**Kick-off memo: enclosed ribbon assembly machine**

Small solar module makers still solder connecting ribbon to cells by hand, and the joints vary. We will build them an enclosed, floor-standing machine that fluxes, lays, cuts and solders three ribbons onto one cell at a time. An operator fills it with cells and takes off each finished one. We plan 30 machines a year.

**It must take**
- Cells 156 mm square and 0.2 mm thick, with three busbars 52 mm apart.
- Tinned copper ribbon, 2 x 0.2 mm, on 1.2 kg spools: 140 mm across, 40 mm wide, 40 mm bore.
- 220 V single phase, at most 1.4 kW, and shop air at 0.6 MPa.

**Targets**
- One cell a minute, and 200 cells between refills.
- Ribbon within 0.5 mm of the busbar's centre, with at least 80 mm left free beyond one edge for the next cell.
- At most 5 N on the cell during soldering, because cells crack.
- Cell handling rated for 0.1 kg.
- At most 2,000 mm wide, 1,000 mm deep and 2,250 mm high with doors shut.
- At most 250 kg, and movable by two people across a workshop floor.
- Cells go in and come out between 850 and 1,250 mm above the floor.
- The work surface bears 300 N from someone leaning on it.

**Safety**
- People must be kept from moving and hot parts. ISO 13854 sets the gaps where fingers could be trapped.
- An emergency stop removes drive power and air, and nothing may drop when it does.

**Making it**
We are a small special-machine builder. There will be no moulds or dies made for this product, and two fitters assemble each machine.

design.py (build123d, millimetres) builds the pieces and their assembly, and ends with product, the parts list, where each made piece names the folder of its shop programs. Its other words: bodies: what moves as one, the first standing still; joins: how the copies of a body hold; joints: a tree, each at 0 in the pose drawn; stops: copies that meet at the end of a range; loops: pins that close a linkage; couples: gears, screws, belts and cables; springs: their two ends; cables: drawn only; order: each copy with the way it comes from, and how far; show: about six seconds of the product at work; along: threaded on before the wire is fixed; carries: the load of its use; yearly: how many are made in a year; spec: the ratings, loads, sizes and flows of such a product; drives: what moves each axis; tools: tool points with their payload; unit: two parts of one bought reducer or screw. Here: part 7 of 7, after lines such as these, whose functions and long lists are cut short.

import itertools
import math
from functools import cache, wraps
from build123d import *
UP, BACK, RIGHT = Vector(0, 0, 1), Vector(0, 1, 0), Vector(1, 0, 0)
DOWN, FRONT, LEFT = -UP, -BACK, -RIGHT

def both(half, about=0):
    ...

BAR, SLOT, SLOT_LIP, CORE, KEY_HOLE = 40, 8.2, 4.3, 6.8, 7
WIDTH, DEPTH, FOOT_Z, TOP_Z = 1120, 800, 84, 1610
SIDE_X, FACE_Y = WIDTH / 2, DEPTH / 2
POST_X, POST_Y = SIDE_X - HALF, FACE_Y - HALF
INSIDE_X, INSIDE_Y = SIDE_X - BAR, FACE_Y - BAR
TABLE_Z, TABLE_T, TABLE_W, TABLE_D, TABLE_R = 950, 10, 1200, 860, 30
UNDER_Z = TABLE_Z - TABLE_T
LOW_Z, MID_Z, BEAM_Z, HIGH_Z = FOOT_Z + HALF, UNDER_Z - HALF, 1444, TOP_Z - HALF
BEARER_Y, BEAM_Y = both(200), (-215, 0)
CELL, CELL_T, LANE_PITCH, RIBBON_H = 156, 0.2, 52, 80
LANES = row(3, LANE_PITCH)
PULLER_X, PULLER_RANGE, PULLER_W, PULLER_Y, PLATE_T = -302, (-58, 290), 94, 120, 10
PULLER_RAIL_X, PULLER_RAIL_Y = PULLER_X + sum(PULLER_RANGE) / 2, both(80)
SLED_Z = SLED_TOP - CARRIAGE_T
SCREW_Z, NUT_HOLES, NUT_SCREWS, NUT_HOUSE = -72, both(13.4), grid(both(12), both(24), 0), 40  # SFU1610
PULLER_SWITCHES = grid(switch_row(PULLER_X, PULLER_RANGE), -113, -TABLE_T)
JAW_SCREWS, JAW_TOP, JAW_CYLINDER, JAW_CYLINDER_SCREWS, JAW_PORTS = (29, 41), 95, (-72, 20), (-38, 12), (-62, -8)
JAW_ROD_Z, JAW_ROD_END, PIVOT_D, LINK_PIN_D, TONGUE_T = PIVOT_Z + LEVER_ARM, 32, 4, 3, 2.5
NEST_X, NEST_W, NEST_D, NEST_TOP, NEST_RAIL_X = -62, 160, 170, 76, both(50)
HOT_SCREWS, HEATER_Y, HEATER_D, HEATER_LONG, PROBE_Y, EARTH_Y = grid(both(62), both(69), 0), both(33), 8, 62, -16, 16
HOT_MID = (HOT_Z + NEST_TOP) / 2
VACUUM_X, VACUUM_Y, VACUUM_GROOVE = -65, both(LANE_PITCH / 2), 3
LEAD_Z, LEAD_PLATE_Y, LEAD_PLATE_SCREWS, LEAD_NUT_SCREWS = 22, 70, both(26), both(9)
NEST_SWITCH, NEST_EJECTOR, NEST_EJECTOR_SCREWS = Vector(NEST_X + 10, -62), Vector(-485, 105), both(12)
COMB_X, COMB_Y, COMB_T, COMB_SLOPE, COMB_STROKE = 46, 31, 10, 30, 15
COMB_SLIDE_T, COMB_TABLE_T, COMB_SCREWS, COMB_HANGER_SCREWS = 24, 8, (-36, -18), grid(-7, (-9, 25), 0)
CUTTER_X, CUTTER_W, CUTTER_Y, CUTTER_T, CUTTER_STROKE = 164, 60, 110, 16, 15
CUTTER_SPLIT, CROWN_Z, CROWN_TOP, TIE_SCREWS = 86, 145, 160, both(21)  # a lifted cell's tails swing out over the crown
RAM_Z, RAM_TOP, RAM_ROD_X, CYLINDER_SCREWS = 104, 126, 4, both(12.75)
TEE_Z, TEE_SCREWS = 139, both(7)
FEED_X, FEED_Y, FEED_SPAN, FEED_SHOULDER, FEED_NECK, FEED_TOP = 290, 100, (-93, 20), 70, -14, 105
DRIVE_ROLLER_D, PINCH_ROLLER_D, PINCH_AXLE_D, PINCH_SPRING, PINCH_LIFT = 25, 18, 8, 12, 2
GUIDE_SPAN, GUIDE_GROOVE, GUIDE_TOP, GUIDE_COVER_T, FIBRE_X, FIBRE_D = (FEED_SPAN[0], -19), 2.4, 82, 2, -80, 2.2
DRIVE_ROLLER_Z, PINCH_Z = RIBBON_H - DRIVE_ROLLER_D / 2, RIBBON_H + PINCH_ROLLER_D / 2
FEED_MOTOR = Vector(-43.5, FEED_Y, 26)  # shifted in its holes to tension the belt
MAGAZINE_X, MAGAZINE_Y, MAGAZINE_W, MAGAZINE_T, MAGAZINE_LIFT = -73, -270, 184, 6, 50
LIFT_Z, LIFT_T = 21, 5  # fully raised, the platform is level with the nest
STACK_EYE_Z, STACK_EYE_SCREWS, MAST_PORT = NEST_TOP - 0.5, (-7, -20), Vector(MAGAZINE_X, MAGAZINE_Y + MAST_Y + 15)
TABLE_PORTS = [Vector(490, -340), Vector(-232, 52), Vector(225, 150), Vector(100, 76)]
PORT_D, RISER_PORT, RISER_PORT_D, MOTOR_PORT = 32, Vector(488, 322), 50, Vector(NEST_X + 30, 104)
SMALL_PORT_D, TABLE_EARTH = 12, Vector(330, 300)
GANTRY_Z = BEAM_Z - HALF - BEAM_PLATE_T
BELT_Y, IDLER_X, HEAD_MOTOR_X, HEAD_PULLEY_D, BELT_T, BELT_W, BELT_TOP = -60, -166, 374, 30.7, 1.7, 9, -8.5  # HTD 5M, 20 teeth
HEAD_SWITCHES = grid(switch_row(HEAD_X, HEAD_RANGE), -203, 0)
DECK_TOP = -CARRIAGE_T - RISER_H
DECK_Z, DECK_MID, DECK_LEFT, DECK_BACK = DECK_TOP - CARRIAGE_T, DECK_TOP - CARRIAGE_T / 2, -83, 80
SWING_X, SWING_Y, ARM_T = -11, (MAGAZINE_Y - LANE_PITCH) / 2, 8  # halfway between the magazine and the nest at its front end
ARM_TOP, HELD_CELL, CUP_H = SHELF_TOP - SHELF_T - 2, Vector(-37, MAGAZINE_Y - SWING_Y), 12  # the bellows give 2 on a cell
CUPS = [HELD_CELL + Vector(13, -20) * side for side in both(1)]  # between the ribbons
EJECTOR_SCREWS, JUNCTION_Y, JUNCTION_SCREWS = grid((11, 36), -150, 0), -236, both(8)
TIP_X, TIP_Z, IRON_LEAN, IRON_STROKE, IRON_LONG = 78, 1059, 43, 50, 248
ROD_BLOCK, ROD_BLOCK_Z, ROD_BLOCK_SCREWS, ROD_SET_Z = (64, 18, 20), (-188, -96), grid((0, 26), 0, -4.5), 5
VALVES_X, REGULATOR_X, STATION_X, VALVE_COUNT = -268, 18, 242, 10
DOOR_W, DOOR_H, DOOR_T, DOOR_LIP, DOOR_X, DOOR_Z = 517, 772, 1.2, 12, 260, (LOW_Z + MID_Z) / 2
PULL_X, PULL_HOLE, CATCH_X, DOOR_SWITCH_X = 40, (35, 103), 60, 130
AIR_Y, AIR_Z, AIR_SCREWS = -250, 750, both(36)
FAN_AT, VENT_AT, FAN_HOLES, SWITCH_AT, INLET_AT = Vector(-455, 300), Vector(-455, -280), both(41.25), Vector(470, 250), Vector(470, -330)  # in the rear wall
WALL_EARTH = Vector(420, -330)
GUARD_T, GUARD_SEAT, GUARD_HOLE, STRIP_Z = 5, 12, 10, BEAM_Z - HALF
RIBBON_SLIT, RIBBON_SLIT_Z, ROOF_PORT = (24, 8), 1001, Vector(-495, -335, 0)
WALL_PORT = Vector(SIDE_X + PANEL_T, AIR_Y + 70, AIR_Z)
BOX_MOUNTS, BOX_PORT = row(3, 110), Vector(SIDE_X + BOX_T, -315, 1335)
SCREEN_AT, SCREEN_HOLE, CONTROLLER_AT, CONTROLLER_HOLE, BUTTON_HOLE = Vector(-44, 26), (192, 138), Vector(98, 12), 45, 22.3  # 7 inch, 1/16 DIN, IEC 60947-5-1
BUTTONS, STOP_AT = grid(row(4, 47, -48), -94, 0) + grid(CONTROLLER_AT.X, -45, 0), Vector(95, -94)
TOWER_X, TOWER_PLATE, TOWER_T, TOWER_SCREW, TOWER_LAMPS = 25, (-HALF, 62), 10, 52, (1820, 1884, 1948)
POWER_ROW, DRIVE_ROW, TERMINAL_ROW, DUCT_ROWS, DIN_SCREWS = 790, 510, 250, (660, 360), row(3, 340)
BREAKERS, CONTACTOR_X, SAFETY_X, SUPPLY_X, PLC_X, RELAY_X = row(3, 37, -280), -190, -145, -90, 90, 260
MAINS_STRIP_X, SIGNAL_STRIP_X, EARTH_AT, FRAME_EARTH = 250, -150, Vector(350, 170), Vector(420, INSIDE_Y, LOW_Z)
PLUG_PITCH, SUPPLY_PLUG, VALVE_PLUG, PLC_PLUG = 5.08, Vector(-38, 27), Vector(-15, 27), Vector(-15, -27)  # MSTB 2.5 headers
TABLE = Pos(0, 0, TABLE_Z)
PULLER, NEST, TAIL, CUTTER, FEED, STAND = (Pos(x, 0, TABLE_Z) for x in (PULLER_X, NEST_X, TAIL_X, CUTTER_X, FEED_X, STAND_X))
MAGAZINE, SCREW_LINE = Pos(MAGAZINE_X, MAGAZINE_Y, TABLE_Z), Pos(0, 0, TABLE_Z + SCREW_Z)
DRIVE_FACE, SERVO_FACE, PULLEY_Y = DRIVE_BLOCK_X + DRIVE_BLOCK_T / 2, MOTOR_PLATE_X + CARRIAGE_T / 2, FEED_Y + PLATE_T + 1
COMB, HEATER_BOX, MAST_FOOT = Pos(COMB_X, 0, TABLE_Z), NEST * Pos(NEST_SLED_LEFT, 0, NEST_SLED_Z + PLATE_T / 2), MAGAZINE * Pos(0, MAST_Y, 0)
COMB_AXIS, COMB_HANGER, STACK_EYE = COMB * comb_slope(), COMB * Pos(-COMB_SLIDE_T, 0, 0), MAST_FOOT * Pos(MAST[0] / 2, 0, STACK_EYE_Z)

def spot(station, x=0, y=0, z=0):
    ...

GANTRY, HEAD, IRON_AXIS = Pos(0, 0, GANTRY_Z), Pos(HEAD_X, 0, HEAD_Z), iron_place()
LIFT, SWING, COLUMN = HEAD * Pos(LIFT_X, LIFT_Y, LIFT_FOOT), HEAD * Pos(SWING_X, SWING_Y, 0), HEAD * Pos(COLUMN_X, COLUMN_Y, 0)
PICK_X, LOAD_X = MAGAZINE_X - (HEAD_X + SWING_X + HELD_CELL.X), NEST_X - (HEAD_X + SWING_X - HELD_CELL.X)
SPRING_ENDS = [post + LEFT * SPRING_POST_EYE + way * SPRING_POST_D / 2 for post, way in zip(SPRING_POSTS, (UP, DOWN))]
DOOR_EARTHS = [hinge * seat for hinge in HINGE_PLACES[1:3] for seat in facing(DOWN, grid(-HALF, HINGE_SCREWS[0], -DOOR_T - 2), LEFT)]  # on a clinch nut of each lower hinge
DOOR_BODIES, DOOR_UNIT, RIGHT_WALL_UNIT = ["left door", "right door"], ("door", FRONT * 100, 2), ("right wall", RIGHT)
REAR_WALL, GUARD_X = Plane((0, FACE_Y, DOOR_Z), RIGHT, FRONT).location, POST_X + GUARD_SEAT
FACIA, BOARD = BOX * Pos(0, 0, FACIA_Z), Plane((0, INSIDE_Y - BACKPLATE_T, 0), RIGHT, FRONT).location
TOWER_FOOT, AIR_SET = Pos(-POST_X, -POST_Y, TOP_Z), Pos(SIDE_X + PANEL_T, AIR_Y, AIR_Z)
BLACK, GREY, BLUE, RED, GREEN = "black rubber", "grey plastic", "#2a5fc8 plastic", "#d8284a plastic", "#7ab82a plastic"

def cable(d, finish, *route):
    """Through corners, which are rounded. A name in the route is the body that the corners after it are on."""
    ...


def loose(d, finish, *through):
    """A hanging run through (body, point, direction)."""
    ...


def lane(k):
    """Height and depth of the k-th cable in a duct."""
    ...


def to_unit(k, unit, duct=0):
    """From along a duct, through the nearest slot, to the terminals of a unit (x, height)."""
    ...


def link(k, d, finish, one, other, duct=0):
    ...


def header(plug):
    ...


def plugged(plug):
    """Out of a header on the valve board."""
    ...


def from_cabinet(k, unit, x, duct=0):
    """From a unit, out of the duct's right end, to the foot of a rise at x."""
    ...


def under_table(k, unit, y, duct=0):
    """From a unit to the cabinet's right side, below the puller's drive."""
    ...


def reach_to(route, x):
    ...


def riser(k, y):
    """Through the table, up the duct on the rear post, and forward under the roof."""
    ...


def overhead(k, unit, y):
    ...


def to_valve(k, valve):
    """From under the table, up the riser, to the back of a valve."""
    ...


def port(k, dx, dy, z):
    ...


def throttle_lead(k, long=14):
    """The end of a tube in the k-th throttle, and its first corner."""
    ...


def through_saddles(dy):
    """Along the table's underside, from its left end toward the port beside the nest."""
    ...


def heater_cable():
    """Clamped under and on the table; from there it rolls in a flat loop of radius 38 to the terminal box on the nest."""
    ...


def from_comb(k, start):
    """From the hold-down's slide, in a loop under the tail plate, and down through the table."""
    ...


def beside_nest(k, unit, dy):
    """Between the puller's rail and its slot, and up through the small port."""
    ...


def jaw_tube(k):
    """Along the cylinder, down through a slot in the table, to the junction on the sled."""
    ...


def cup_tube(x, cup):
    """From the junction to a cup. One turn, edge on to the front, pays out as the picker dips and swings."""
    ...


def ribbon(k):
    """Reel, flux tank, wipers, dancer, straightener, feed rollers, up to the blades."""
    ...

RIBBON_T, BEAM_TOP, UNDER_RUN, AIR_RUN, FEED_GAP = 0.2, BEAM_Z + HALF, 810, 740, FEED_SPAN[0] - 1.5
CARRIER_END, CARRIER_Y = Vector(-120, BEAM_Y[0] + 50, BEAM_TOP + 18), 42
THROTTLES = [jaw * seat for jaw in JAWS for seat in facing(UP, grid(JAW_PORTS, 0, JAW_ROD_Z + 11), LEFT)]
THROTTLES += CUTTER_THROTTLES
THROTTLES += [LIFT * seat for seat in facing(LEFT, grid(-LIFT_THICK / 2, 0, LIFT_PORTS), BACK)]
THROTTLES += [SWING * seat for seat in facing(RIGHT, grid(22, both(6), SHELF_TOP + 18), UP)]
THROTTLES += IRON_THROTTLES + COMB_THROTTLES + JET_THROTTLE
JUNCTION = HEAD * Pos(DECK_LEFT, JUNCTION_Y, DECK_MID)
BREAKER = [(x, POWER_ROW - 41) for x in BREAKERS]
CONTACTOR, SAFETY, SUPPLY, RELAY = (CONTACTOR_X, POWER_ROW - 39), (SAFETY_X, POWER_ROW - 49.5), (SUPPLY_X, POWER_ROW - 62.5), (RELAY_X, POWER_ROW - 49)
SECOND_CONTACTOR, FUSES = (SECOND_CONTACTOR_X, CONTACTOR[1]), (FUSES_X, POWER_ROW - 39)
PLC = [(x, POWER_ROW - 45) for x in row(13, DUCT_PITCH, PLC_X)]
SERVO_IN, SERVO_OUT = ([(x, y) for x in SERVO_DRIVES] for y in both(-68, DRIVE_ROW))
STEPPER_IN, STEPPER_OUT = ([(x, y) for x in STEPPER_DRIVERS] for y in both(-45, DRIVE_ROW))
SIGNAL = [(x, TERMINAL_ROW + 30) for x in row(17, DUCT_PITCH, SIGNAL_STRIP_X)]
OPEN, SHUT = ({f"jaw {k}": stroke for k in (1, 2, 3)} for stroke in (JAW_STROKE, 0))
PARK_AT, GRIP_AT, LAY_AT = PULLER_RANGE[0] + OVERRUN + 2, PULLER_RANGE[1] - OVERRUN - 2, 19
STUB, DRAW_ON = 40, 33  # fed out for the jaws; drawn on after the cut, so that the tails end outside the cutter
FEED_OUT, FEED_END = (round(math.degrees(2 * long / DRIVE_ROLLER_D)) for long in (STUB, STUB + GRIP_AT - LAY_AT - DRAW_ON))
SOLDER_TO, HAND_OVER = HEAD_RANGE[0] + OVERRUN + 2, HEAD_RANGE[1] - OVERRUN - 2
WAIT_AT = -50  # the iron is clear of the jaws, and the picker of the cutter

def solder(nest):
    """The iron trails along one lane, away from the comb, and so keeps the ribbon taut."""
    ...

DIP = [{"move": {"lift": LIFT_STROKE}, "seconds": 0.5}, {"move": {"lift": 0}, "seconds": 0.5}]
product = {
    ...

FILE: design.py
    "springs": [
        *[{"copy": f"Pinch spring-{k}", "from": ["frame", list(spot(FEED, 0, y, FEED_TOP))], "to": ["pinch", list(spot(FEED, 0, y, PINCH_Z + PINCH_AXLE_D / 2))]} for k, y in enumerate(both(FEED_Y + PLATE_T / 2), 1)],
        {"copy": "Return spring-1", "from": ["head", list(spot(IRON_AXIS, *SPRING_ENDS[1]))], "to": ["iron", list(spot(IRON_AXIS, *SPRING_ENDS[0]))]},
    ],
    "drives": [
        {"joint": "puller", "by": ["Servo stator-1", "Servo rotor-1"], "rated": 700, "peak": 2100, "speed": 500},
        *[{"joint": f"jaw {k}", "by": [f"Jaw cylinder-{k}", f"Jaw piston-{k}"], "rated": 100, "peak": 120, "speed": 30} for k in (1, 2, 3)],
        {"joint": "nest", "by": ["Nest motor-1", "Lead screw-1"], "rated": 100, "peak": 150, "speed": 100},
        {"joint": "comb", "by": ["Comb slide-1", "Comb slide table-1"], "rated": 45, "peak": 60, "speed": 100},
        {"joint": "cutter", "by": ["Cutter cylinder-1", "Cutter piston-1"], "rated": 155, "peak": 188, "speed": 150},
        {"joint": "feed", "by": ["Feed stator-1", "Feed rotor-1"], "rated": 0.65, "peak": 0.8, "speed": 690},
        {"joint": "magazine", "by": ["Lifter motor-1", "Lifter rod-1"], "rated": 150, "peak": 200, "speed": 10},
        {"joint": "head", "by": ["Servo stator-2", "Servo rotor-2"], "rated": 78, "peak": 235, "speed": 500},
        {"joint": "lift", "by": ["Lift cylinder-1", "Lift rods-1"], "rated": 150, "peak": 180, "speed": 200},
        {"joint": "swing", "by": ["Swing case-1", "Swing vane-1"], "rated": 0.6, "peak": 0.7, "speed": 150},
        {"joint": "iron", "by": ["Iron slide-1", "Iron slide table-1"], "rated": 45, "peak": 60, "speed": 150},
    ],
    "tools": [
        {"on": "Picker arm-1", "at": list(spot(SWING, HELD_CELL.X, HELD_CELL.Y, ARM_TOP - ARM_T - CUP_H)), "payload_kg": 0.1},
        {"on": "Iron tip-1", "at": [TIP_X, 0, TIP_Z], "payload_kg": 0.3},
    ],
    # 220 V, 6.4 A: gland, main switch, terminals, three C6 breakers. Breaker 1 feeds the 24 V supply. Breaker 2 feeds two contactors in series and, behind them,
    #   both servo drives (2.8 A, 8.4 A peak at each motor; an encoder cable each) and the 30 mA breaker, for the soldering station (0.7 A) and the heater relay (0.9 A).
    # 24 V, 10 A: PLC, screen, temperature controller, tower light, fan, switches, stack sensor, ejector and fibre amplifier directly;
    #   the three stepper drivers (feed 2.1 A, nest and magazine 1.5 A) and the feed motor's brake (0.2 A) through a 6.3 A fuse and the third pole of both contactors;
    #   the valve board, the dump valve and the contactors' coils (2.1 A in all) through a 3 A fuse and the safety relay.
    # The stop button and both door switches go, on two channels, to the safety relay. It takes the servos' torque off, opens both contactors, watches their mirror contacts
    #   and dumps the air. All gear that stays live behind the doors is IP20. The feed motor's brake closes as the contactors open; check valves hold lift, cutter and the cups' vacuum, and a spring lifts the iron.
    # The limit switches go to the servo drives' overtravel inputs. The puller's drive is set to push with 140 N at most and to brake with 700 N, and it stands parked while a cell is handed over.
    # The thermocouple goes to the temperature controller, which switches the heater relay. Home, reed and vacuum switches and the stack sensor go to PLC inputs. A PLC output opens the vent valve of the head's ejector, and never during a stop.
    # Air, 0.6 MPa: filter-regulator, valve bank, then cylinders, two ejectors and the magazine's jet. Backplate, rear wall, frame, table, doors and hot plate each have an earth wire.
    "cables": [
        cable(8, BLACK, spot(REAR_WALL, INLET_AT.X, INLET_AT.Y, -90), spot(REAR_WALL, INLET_AT.X, INLET_AT.Y, 140), spot(REAR_WALL, SWITCH_AT.X, SWITCH_AT.Y, 140), spot(REAR_WALL, SWITCH_AT.X, SWITCH_AT.Y, 44)),  # mains, 3 x 1.5 mm2
        cable(6, BLACK, spot(REAR_WALL, SWITCH_AT.X, SWITCH_AT.Y - 7, 36), spot(BOARD, SWITCH_AT.X, 310, -5), spot(BOARD, 400, 310, 20), spot(BOARD, MAINS_STRIP_X + 36, 310, 20), spot(BOARD, MAINS_STRIP_X + 36, TERMINAL_ROW + 30, 20)),
        cable(3, GREEN, spot(BOARD, MAINS_STRIP_X + 36, TERMINAL_ROW - 30, 14), spot(BOARD, MAINS_STRIP_X + 36, EARTH_AT.Y, 14), spot(BOARD, EARTH_AT.X - 16, EARTH_AT.Y, 2)),  # earth
        cable(3, GREEN, spot(BOARD, MAINS_STRIP_X + 44, TERMINAL_ROW - 30, 22), spot(BOARD, MAINS_STRIP_X + 44, DOOR_Z + WALL_EARTH.Y, 22), spot(BOARD, WALL_EARTH.X - 30, DOOR_Z + WALL_EARTH.Y, 22), spot(REAR_WALL, WALL_EARTH.X - 30, WALL_EARTH.Y, 2.6), spot(REAR_WALL, WALL_EARTH.X - 16, WALL_EARTH.Y, 2.6)),  # the rear wall's earth
        cable(3, GREEN, spot(BOARD, MAINS_STRIP_X + 28, TERMINAL_ROW - 30, 10), spot(BOARD, MAINS_STRIP_X + 28, 145, 10), spot(BOARD, FRAME_EARTH.X, 145, 3), spot(BOARD, FRAME_EARTH.X, LOW_Z + 16, 3)),  # the frame's earth
        cable(3, GREEN, *reach_to(under_table(12, (MAINS_STRIP_X + 12, TERMINAL_ROW + 30), TABLE_EARTH.Y, 1), TABLE_EARTH.X + 36), TABLE_EARTH + (36, 0, UNDER_Z - 3), TABLE_EARTH + (16, 0, UNDER_Z - 3)),  # the table's earth
        cable(5, BLACK, *to_unit(12, (MAINS_STRIP_X, TERMINAL_ROW + 30), 1)[::-1], *to_unit(12, (BREAKERS[2] - 12, POWER_ROW - 41), 1)),  # to the breakers' busbar
        *[link(k, 4, BLACK, *ends) for k, ends in enumerate([(BREAKER[0], SUPPLY), (BREAKER[1], SECOND_CONTACTOR), (SECOND_CONTACTOR, CONTACTOR), (CONTACTOR, BREAKER[2]), (CONTACTOR, SERVO_IN[0]), (CONTACTOR, SERVO_IN[1]), (BREAKER[2], RELAY), (RELAY, (MAINS_STRIP_X - 36, TERMINAL_ROW + 30))])],  # 220 V
        *[link(k, 3, RED, *ends) for k, ends in enumerate([(SUPPLY, PLC[0]), (SUPPLY, FUSES), (FUSES, SECOND_CONTACTOR), (SECOND_CONTACTOR, CONTACTOR), *((CONTACTOR, driver) for driver in STEPPER_IN)], 8)],  # 24 V
        *[link(k, 2.5, RED, SAFETY, unit) for k, unit in enumerate([FUSES, CONTACTOR, SECOND_CONTACTOR, PLC[1], *SERVO_IN], 14)],  # the safety relay's supply, coils, signal and safe torque off
        *[cable(3, BLACK, *reach_to(under_table(17 + k, SAFETY, -320 - 5 * k), x), (x, -320 - 5 * k, MID_Z - BAR), (x, -POST_Y - 5, MID_Z - BAR)) for k, x in enumerate(both(DOOR_SWITCH_X))],  # door switches
        *[cable(3, GREEN, door, spot(lug, 16, 0, 2), spot(lug, 40, 0, 6), "frame", (side * 440, -330, 140), (side * 440, 320, 140), spot(BOARD, MAINS_STRIP_X + 8 * side, 140, 20), spot(BOARD, MAINS_STRIP_X + 8 * side, TERMINAL_ROW - 30, 20)) for door, lug, side in zip(DOOR_BODIES, DOOR_EARTHS, both(1))],  # the doors' earths
        *[link(13 + k, 3, GREY, PLC[k], drive) for k, drive in zip((0, 1, 10, 11, 6), SERVO_IN + STEPPER_IN)],  # step and direction
        *[cable(d, finish, spot(BOARD, x, high, 28), spot(BOARD, x, TERMINAL_ROW + 30, 28)) for d, finish, (x, high) in ((3, RED, SUPPLY), (3, RED, (SIGNAL_STRIP_X, SAFETY[1])))],
        cable(5, GREY, *to_unit(17, PLC[2])[::-1], *to_unit(17, SIGNAL[15])),  # inputs
        link(19, 3, GREY, SIGNAL[6], RELAY),  # the temperature controller's output, two cores, to the heater relay's control input
        cable(5, BLACK, *reach_to(under_table(5, SERVO_OUT[0], 80, 1), SERVO_FACE + 82), (SERVO_FACE + 82, 80, TABLE_Z + SCREW_Z), (SERVO_FACE + 82, 40, TABLE_Z + SCREW_Z)),  # puller motor
        cable(5, GREY, *reach_to(under_table(11, SERVO_OUT[0], 70, 1), SERVO_FACE + 116), (SERVO_FACE + 116, 70, TABLE_Z + SCREW_Z), (SERVO_FACE + 116, 38, TABLE_Z + SCREW_Z)),  # its encoder
        cable(5, BLACK, *reach_to(overhead(5, SERVO_IN[1], 40), HEAD_MOTOR_X), (HEAD_MOTOR_X, 40, STRIP_Z + 82), (HEAD_MOTOR_X, BELT_Y + 40, STRIP_Z + 82)),  # head motor
        cable(5, GREY, *reach_to(overhead(0, SERVO_IN[1], 20), HEAD_MOTOR_X), (HEAD_MOTOR_X, BELT_Y + 38, STRIP_Z + 116)),  # its encoder
        cable(3, BLACK, *beside_nest(2, STEPPER_OUT[0], 1.8), spot(NEST, 27, MOTOR_PORT.Y + 6, LEAD_Z)),  # nest motor
        cable(2.5, BLACK, *beside_nest(10, SIGNAL[9], -1.8), spot(NEST, 36, 90, 12), spot(NEST, 36, 60, 2), spot(NEST, 36, -95, 2), spot(TABLE, NEST_SWITCH.X, -95, 4), spot(TABLE, NEST_SWITCH.X, NEST_SWITCH.Y - 14, 4)),  # the nest's home switch
        cable(3, BLACK, *reach_to(under_table(3, STEPPER_OUT[1], TABLE_PORTS[2].Y, 1), TABLE_PORTS[2].X - 7), port(2, -7, 0, TABLE_Z + 26), spot(FEED, FEED_GAP, 150, 26), spot(FEED, FEED_GAP, FEED_Y - 54, 26), spot(FEED, FEED_MOTOR.X - 27, FEED_Y - 54, 26)),  # feed motor and its brake
        cable(3, BLACK, *reach_to(under_table(4, STEPPER_OUT[2], MAGAZINE_Y, 1), MAGAZINE_X + 60), spot(MAGAZINE, 60, 0, -44), spot(MAGAZINE, 27, 0, -44)),  # magazine lifter
        cable(2.5, BLACK, *reach_to(under_table(13, SIGNAL[13], MAST_PORT.Y + 2, 1), MAST_PORT.X + 1.5), MAST_PORT + (1.5, 2, TABLE_Z + 14), spot(MAST_FOOT, 26, 14, LIFT_Z), spot(MAST_FOOT, 26, -9, LIFT_Z + LIFT_T / 2), spot(MAST_FOOT, 14, -9, LIFT_Z + LIFT_T / 2)),  # its home switch, three cores
        cable(2.5, BLACK, *reach_to(under_table(14, SIGNAL[14], MAST_PORT.Y + 2, 1), MAST_PORT.X - 1.5), MAST_PORT + (-1.5, 2, TABLE_Z + 24), spot(STACK_EYE, 4, 14, -44), spot(STACK_EYE, 4, 0, -40), spot(STACK_EYE, 4, 0, -24)),  # stack sensor, three cores
        cable(4, BLUE, throttle_lead(16)[0], MAST_PORT + (0, -1.8, AIR_RUN), (430, MAST_PORT.Y, AIR_RUN), *to_valve(14, 7)),  # the magazine's jet
        *[cable(2.5, BLACK, *reach_to(under_table(6 + k, SIGNAL[k], -150 - 5 * k, 1), 125), (125, -150 - 5 * k, UNDER_Z - 4), (125, -100 - 2.5 * k, UNDER_Z - 4), (s.X + 40, -100 - 2.5 * k, UNDER_Z - 4), (s.X + 24, s.Y, UNDER_Z - 4), (s.X + 14, s.Y, UNDER_Z - 4)) for k, s in enumerate(PULLER_SWITCHES)],
        *[cable(2.5, BLACK, *reach_to(overhead(1, PLC[3 + k], -252 - 3 * k), s.X), (s.X, -252 - 3 * k, GANTRY_Z - 3), (s.X, s.Y - 4, GANTRY_Z - 3)) for k, s in enumerate(HEAD_SWITCHES)],
        cable(3, BLACK, *reach_to(under_table(9, SIGNAL[3], TABLE_PORTS[2].Y + 7, 1), TABLE_PORTS[2].X), port(2, 0, 7, TABLE_Z + 14), spot(FEED, 30, 150, 6), spot(FEED, 30, -116, 6), spot(FEED, FEED_MOTOR.X + 28, -116, 26)),  # fibre amplifier
        *[cable(2, BLACK, spot(FEED, FIBRE_X, y, RIBBON_H - 1), spot(FEED, FIBRE_X, y, 42 - 4 * k), spot(FEED, FEED_GAP, y - 12, 42 - 4 * k), spot(FEED, FEED_GAP, -119, 30 - 4 * k), spot(FEED, FEED_MOTOR.X - 28, -119, 30 - 4 * k)) for k, y in enumerate(LANES)],  # its fibres
        cable(3, BLACK, *to_unit(10, SIGNAL[4], 1)[::-1], spot(BOARD, FAN_AT.X, DUCT_ROWS[1] + lane(10)[0], lane(10)[1]), spot(REAR_WALL, FAN_AT.X, FAN_AT.Y - 46, 12)),  # fan
        heater_cable(),  # silicone-sheathed flexing cable, 3 x 0.75 mm2: live, neutral and earth
        *[cable(2, RED, "nest", spot(NEST, -NEST_W / 2, y + dy, HOT_MID), spot(NEST, -NEST_W / 2 - 20, y + dy, HOT_MID), spot(HEATER_BOX, -25, 0.6 * y + dy, 2)) for y in HEATER_Y for dy in both(1.5)],  # the heaters' leads, which never flex
        cable(2, GREEN, "nest", spot(NEST, -NEST_W / 2 - 4.6, EARTH_Y, HOT_MID - 12), spot(HEATER_BOX, -22, 12, 11), spot(HEATER_BOX, -22, 10, 2)),  # the hot plate's earth
        cable(2, GREY, *reach_to(under_table(13, SIGNAL[5], 168, 1), -488), (-488, 56, UNDER_RUN - 14), *through_saddles(5.7), port(1, -2, 9, UNDER_Z - 10), port(1, -2, 9, TABLE_Z + 50), "nest", spot(NEST, -125, PROBE_Y, HOT_MID), spot(NEST, -NEST_W / 2 - 5, PROBE_Y, HOT_MID)),  # thermocouple
        *[cable(5, finish, *reach_to(under_table(k, unit, TABLE_PORTS[0].Y + dy, 1), TABLE_PORTS[0].X + dx), port(0, dx, dy, TABLE_Z + 4), port(0, 45 + dx, 10 + dy, TABLE_Z + 42), (POST_X - 5 + dx, BOX_PORT.Y + dy, BOX_PORT.Z), (SIDE_X + 40, BOX_PORT.Y + dy, BOX_PORT.Z), spot(FACIA, end.X, end.Y, -95), spot(FACIA, *end)) for k, finish, unit, dx, dy, end in ((18, RED, SIGNAL[8], -5, -4, STOP_AT + DOWN * 44), (19, BLUE, SIGNAL[10], 5, -4, SCREEN_AT + DOWN * 32), (14, GREY, SIGNAL[6], 0, 5, CONTROLLER_AT + DOWN * 64))],  # control box
        *[cable(2, finish, spot(FACIA, b.X + dx, b.Y, -44), spot(FACIA, b.X + dx, b.Y, -70), spot(FACIA, SCREEN_AT.X + b.X / 4 + dx, -20, -70), spot(FACIA, SCREEN_AT.X + b.X / 4 + dx, -20, -32)) for b in BUTTONS for dx, finish in zip(both(3), (RED, GREY))],  # buttons, into the screen's multicore
        cable(4, GREY, *reach_to(overhead(2, PLC[7], ROOF_PORT.Y), ROOF_PORT.X), ROOF_PORT + UP * (TOP_Z + 12), spot(TOWER_FOOT, TOWER_X + 6, 15, 12)),  # tower light
        cable(3, RED, *plugged(SUPPLY_PLUG), *to_unit(15, header(SUPPLY_PLUG))[::-1], *to_unit(15, SAFETY)),  # valve board
        cable(4, GREY, *plugged(PLC_PLUG), *to_unit(17, header(PLC_PLUG), 1)[::-1], *to_unit(17, PLC[8], 1)),  # its inputs
        cable(4, GREY, *plugged(VALVE_PLUG), *reach_to([*from_cabinet(16, header(VALVE_PLUG), RISER_PORT.X + 13), (RISER_PORT.X + 13, RISER_PORT.Y - 9, DUCT_ROWS[0] + 80), *riser(3, -140)], VALVES_X + 153), (VALVES_X + 153, BEAM_Y[0] + 4, BEAM_TOP + 82)),  # valve bank
        cable(5, BLACK, *reach_to(overhead(6, BREAKER[2], 60), STATION_X + 50), (STATION_X + 50, 60, BEAM_TOP + 24), (STATION_X + 50, BEAM_Y[0] + 90, BEAM_TOP + 24)),  # soldering station
        cable(8, BLUE, spot(AIR_SET, 55, 21, 0), spot(AIR_SET, 55, WALL_PORT.Y - AIR_Y, 0), (RISER_PORT.X, WALL_PORT.Y, AIR_Z), *to_valve(4, 0)),  # air main
        cable(3, BLACK, *under_table(16, SIGNAL[7], WALL_PORT.Y - 9, 1), (INSIDE_X - 30, WALL_PORT.Y - 9, AIR_Z), spot(AIR_SET, 42, WALL_PORT.Y - AIR_Y - 9, 0), spot(AIR_SET, 42, 21, 0)),  # dump valve and pressure switch
        cable(4, BLUE, (VALVES_X + 177, BEAM_Y[0], BEAM_TOP + 20), (REGULATOR_X - 37, BEAM_Y[0], BEAM_TOP + 20)),  # the iron's down stroke, to its regulator
        cable(4, BLUE, (REGULATOR_X + 37, BEAM_Y[0], BEAM_TOP + 20), (REGULATOR_X + 66, BEAM_Y[0], BEAM_TOP + 20), (REGULATOR_X + 66, -150, BEAM_TOP + 20), CARRIER_END + BACK * 15),  # and on into the carrier
        cable(4, "white plastic", "nest", spot(NEST, -NEST_W / 2 - 16, 0, HOT_MID), spot(NEST, -135, 0, HOT_MID), "frame", port(1, 3, 4, TABLE_Z + 50), port(1, 3, 4, UNDER_Z - 10), *through_saddles(2.4)[::-1], NEST_EJECTOR + (0, -22.5, UNDER_Z - 10)),  # nest vacuum, in PTFE tube
        cable(4, BLUE, NEST_EJECTOR + (0, 22.5, UNDER_Z - 17), NEST_EJECTOR + (0, 37, UNDER_Z - 17), NEST_EJECTOR + (0, 37, AIR_RUN), (430, 150, AIR_RUN), *to_valve(7, 1)),  # air to its ejector
        *[jaw_tube(k) for k in range(6)],
        cable(8, BLUE, "puller", spot(PULLER, -PULLER_W / 2 - 7, PULLER_RAIL_Y[0], SLED_Z - 10), spot(PULLER, -PULLER_W / 2 - 7, PULLER_RAIL_Y[0], -420), "frame", (120, -80, 400), (440, 100, AIR_RUN), *to_valve(9, 2)),
        cable(4, BLUE, *throttle_lead(6, 20), spot(CUTTER, 44, -60, 190), spot(CUTTER, 44, -131, TEE_Z), spot(CUTTER, 20, -131, TEE_Z)),
        cable(4, BLUE, spot(CUTTER, 0, -130.5, TEE_Z - 22), spot(CUTTER, 0, -130.5, TEE_Z - 40), spot(CUTTER, 40, -130.5, TEE_Z - 40), spot(CUTTER, 40, 120, TEE_Z - 40), port(2, 0, -6, TABLE_Z + 70), port(2, 0, -6, AIR_RUN), (440, 150, AIR_RUN), *to_valve(10, 3)),  # cutter
        cable(4, BLUE, spot(THROTTLES[7], -15, 0, 8), spot(THROTTLES[7], -40, 0, 8), spot(CUTTER, 62, 50, 240), spot(CUTTER, 56, 60, 150), port(2, 6, 0, TABLE_Z + 110), port(2, 6, 0, AIR_RUN), (445, 150, AIR_RUN), *to_valve(11, 4)),
        cable(4, BLUE, *throttle_lead(7, 20), spot(CUTTER, 56, -50, 240), spot(CUTTER, 50, -150, TEE_Z - 24), spot(CUTTER, -36, -150, TEE_Z - 24), spot(CUTTER, -36, -131, TEE_Z), spot(CUTTER, -20, -131, TEE_Z)),  # the cutting stroke's air opens the check valve
        *[cable(4, BLUE, *from_comb(k, throttle_lead(14 + k)[0]), (450, 76 + 5 * k, AIR_RUN), *to_valve(15 + 4 * k, 5 + k)) for k in range(2)],  # hold-down
        cable(3, GREY, *from_comb(2, spot(COMB_AXIS, -COMB_TABLE_T - 4, 14.5, -40))[:-1], *reach_to(under_table(10, SIGNAL[16], TABLE_PORTS[3].Y, 1), TABLE_PORTS[3].X - 5)[::-1]),  # its reed switches
        loose(14, BLACK, ("frame", CARRIER_END, BACK), ("frame", (CARRIER_END.X, 0, CARRIER_END.Z), BACK), ("frame", (CARRIER_END.X, CARRIER_Y, STRIP_Z + 16), DOWN), ("frame", (CARRIER_END.X, CARRIER_Y, GANTRY_Z - 10), DOWN), ("head", spot(HEAD, -180, CARRIER_Y, DECK_TOP + 7), RIGHT), ("head", spot(HEAD, -20, CARRIER_Y, DECK_TOP + 7), RIGHT)),
        cable(8, BLUE, "head", spot(HEAD, -30, CARRIER_Y, DECK_TOP + 7), spot(HEAD, -30, 0, DECK_TOP + 7), spot(HEAD, -62, -45, DECK_TOP + 7), spot(HEAD, -62, JUNCTION_Y + 8, DECK_TOP + 26), spot(JUNCTION, -8, 8, 6)),
        cable(4, BLUE, "head", spot(JUNCTION, -19, -8, 6), spot(HEAD, -52, -222, DECK_TOP + 40), spot(HEAD, -52, -163, DECK_TOP + 17), spot(HEAD, 36, -163, DECK_TOP + 17), spot(HEAD, 56, -150, DECK_TOP + 17), spot(HEAD, 56, -150, DECK_Z + 14)),  # air to the ejector
        cable(4, BLUE, "head", spot(HEAD, 70, -150, DECK_Z + 14), spot(HEAD, 70, -150, DECK_TOP + 17), spot(HEAD, 50, -134, DECK_TOP + 17), spot(HEAD, -40, -134, DECK_TOP + 5), spot(JUNCTION, -31, 102, 11), spot(JUNCTION, -31, 0, 24), spot(JUNCTION, -31, 0, 6)),  # its vacuum
        cable(5, GREY, *reach_to(overhead(8, PLC[9], -150), CARRIER_END.X - 14), CARRIER_END + BACK * 22, CARRIER_END),  # the head's reed and vacuum switches and vent valve, to the carrier's fixed end
        cable(3, GREY, spot(CUTTER, RAM_ROD_X, 17.5, CROWN_TOP + 30), spot(CUTTER, RAM_ROD_X, 150, CROWN_TOP + 30), port(2, -5, 6, TABLE_Z + 110), *reach_to(under_table(1, SIGNAL[11], TABLE_PORTS[2].Y + 6, 1), TABLE_PORTS[2].X - 5)[::-1]),  # the cutter's reed switches
        cable(3, GREY, "puller", spot(PULLER, JAW_CYLINDER[0], LANES[2], JAW_ROD_Z), spot(PULLER, -84, LANES[2], JAW_ROD_Z), spot(PULLER, -84, -100, JAW_ROD_Z), spot(PULLER, -62, -125, 60), spot(PULLER, -62, -125, -420), "frame", (120, -125, 400), *under_table(0, SIGNAL[12], 100, 1)[::-1]),  # the three jaws' reed switches on one lead
        loose(8, BLACK, ("frame", (STATION_X - 80, BEAM_Y[0] - 20, BEAM_TOP + 24), LEFT), ("frame", (40, -260, BEAM_TOP + 14), LEFT), ("frame", (-40, -266, STRIP_Z + 8), (-0.7, 0, -1)), ("head", spot(HEAD, -222, -320, -38), (0.2, 0.3, -1)), ("head", spot(HEAD, -184, -60, -120), (0.3, 1, 0)), ("head", spot(COLUMN, -32, 0, ROD_BLOCK_Z[1] - 4), (1, 0.4, 0.8))),  # to the iron; it bows forward, with slack for the head's travel
        loose(6, BLACK, ("head", spot(COLUMN, -32, -4, ROD_BLOCK_Z[1] + 6), LEFT), ("iron float", spot(IRON_AXIS, 38, 25, IRON_LONG + 22), (-1, -0.5, -0.1)), ("iron float", spot(IRON_AXIS, 0, 0, IRON_LONG), -Plane(IRON_AXIS).z_dir)),
        *[cup_tube(x, cup) for x, cup in zip((-31, -19), CUPS)],  # vacuum
        *[cable(4, BLUE, "head", *throttle_lead(8 + k), spot(JUNCTION, -8 - 5 * k, 42, -60), spot(JUNCTION, -8 - 5 * k, 42, -11), spot(JUNCTION, -8 - 5 * k, 14, -11)) for k in range(2)],  # lift
        *[loose(4, BLUE, ("lift", throttle_lead(10 + k)[0], UP), ("head", spot(HEAD, -40, -90 + 6 * k, DECK_Z - 50), (-1, 0, 0.5)), ("head", spot(JUNCTION, -18 - 5 * k, 14, -11), FRONT)) for k in range(2)],  # swing; they bow back, with slack for the lift's stroke
        *[cable(4, BLUE, "head", *throttle_lead(12 + k, 16), spot(HEAD, -150, 60, DECK_MID - 11), spot(JUNCTION, -33 + 5 * k, 120, -11), spot(JUNCTION, -33 + 5 * k, 14, -11)) for k in range(2)],  # iron slide

        cable(3, BLACK, "head", spot(HEAD, 83, -150, DECK_Z - 38), spot(HEAD, 98, -150, DECK_Z - 38), spot(HEAD, 98, -157, DECK_TOP + 10), spot(HEAD, -50, -157, DECK_TOP + 10), spot(HEAD, -50, -50, DECK_TOP + 10), spot(HEAD, -23, -5, DECK_TOP + 10), spot(HEAD, -23, CARRIER_Y, DECK_TOP + 10)),  # ejector, into the carrier
        *[ribbon(k) for k in range(3)],
    ],
    "show": [
        # A cell goes from the magazine to the nest
        {"move": {"head": PICK_X, "nest": -LANE_PITCH, "comb": COMB_STROKE}, "seconds": 0.6},
        *DIP,
        {"move": {"head": LOAD_X, "magazine": CELL_T}, "seconds": 0.2},
        {"move": {"swing": 180}, "seconds": 1.2},
        *DIP,
        # The ribbons are drawn, cut, drawn clear of the cutter and held down before the jaws let go
        {"move": {"nest": 0, "feed": FEED_OUT, "head": WAIT_AT, **OPEN}, "seconds": 0.6},
        {"move": {"puller": GRIP_AT}, "seconds": 0.6},
        {"move": SHUT, "seconds": 0.2},
        {"move": {"puller": LAY_AT + DRAW_ON, "feed": FEED_END}, "seconds": 1.5},
        {"move": {"cutter": CUTTER_STROKE}, "seconds": 0.2},
        {"move": {"cutter": 0, "puller": LAY_AT}, "seconds": 0.2},
        {"move": {"comb": 0}, "seconds": 0.2},
        {"move": OPEN, "seconds": 0.2},
        {"move": {"puller": PARK_AT}, "seconds": 0.2},
        *[move for nest in reversed(LANES) for move in solder(nest)],
        # The tabbed cell is swung out and carried to the operator at the front
        {"move": {"head": LOAD_X, "comb": COMB_STROKE}, "seconds": 0.2},
        *DIP,
        {"move": {"swing": 0}, "seconds": 1.2},
        {"move": {"head": HAND_OVER}, "seconds": 0.7},
        {"move": {"head": 0, "nest": 0, "puller": 0, "comb": 0, **SHUT}, "seconds": 0.6},
    ],
    "carries": [{"on": ["Table-1"], "newtons": 300}],
    "spec": {
        "grams": 190000,
        "volts": 220,
        "watts": 1400,
        "hot": {"Heater-1": 100, "Heater-2": 100, "Iron tip-1": 350},  # the controller holds the nest at 100 C; the cartridges run hotter inside
        "flows": [{"of": "air", "bar": 0.6, "in": list(spot(NEST, VACUUM_X, VACUUM_Y[1], NEST_TOP - 2)), "out": list(spot(NEST, -NEST_W / 2 - 12, 0, HOT_MID)), "bore": 1.5}],  # the nest's vacuum: 0.6 bar under the room's air, not over it
    },
}
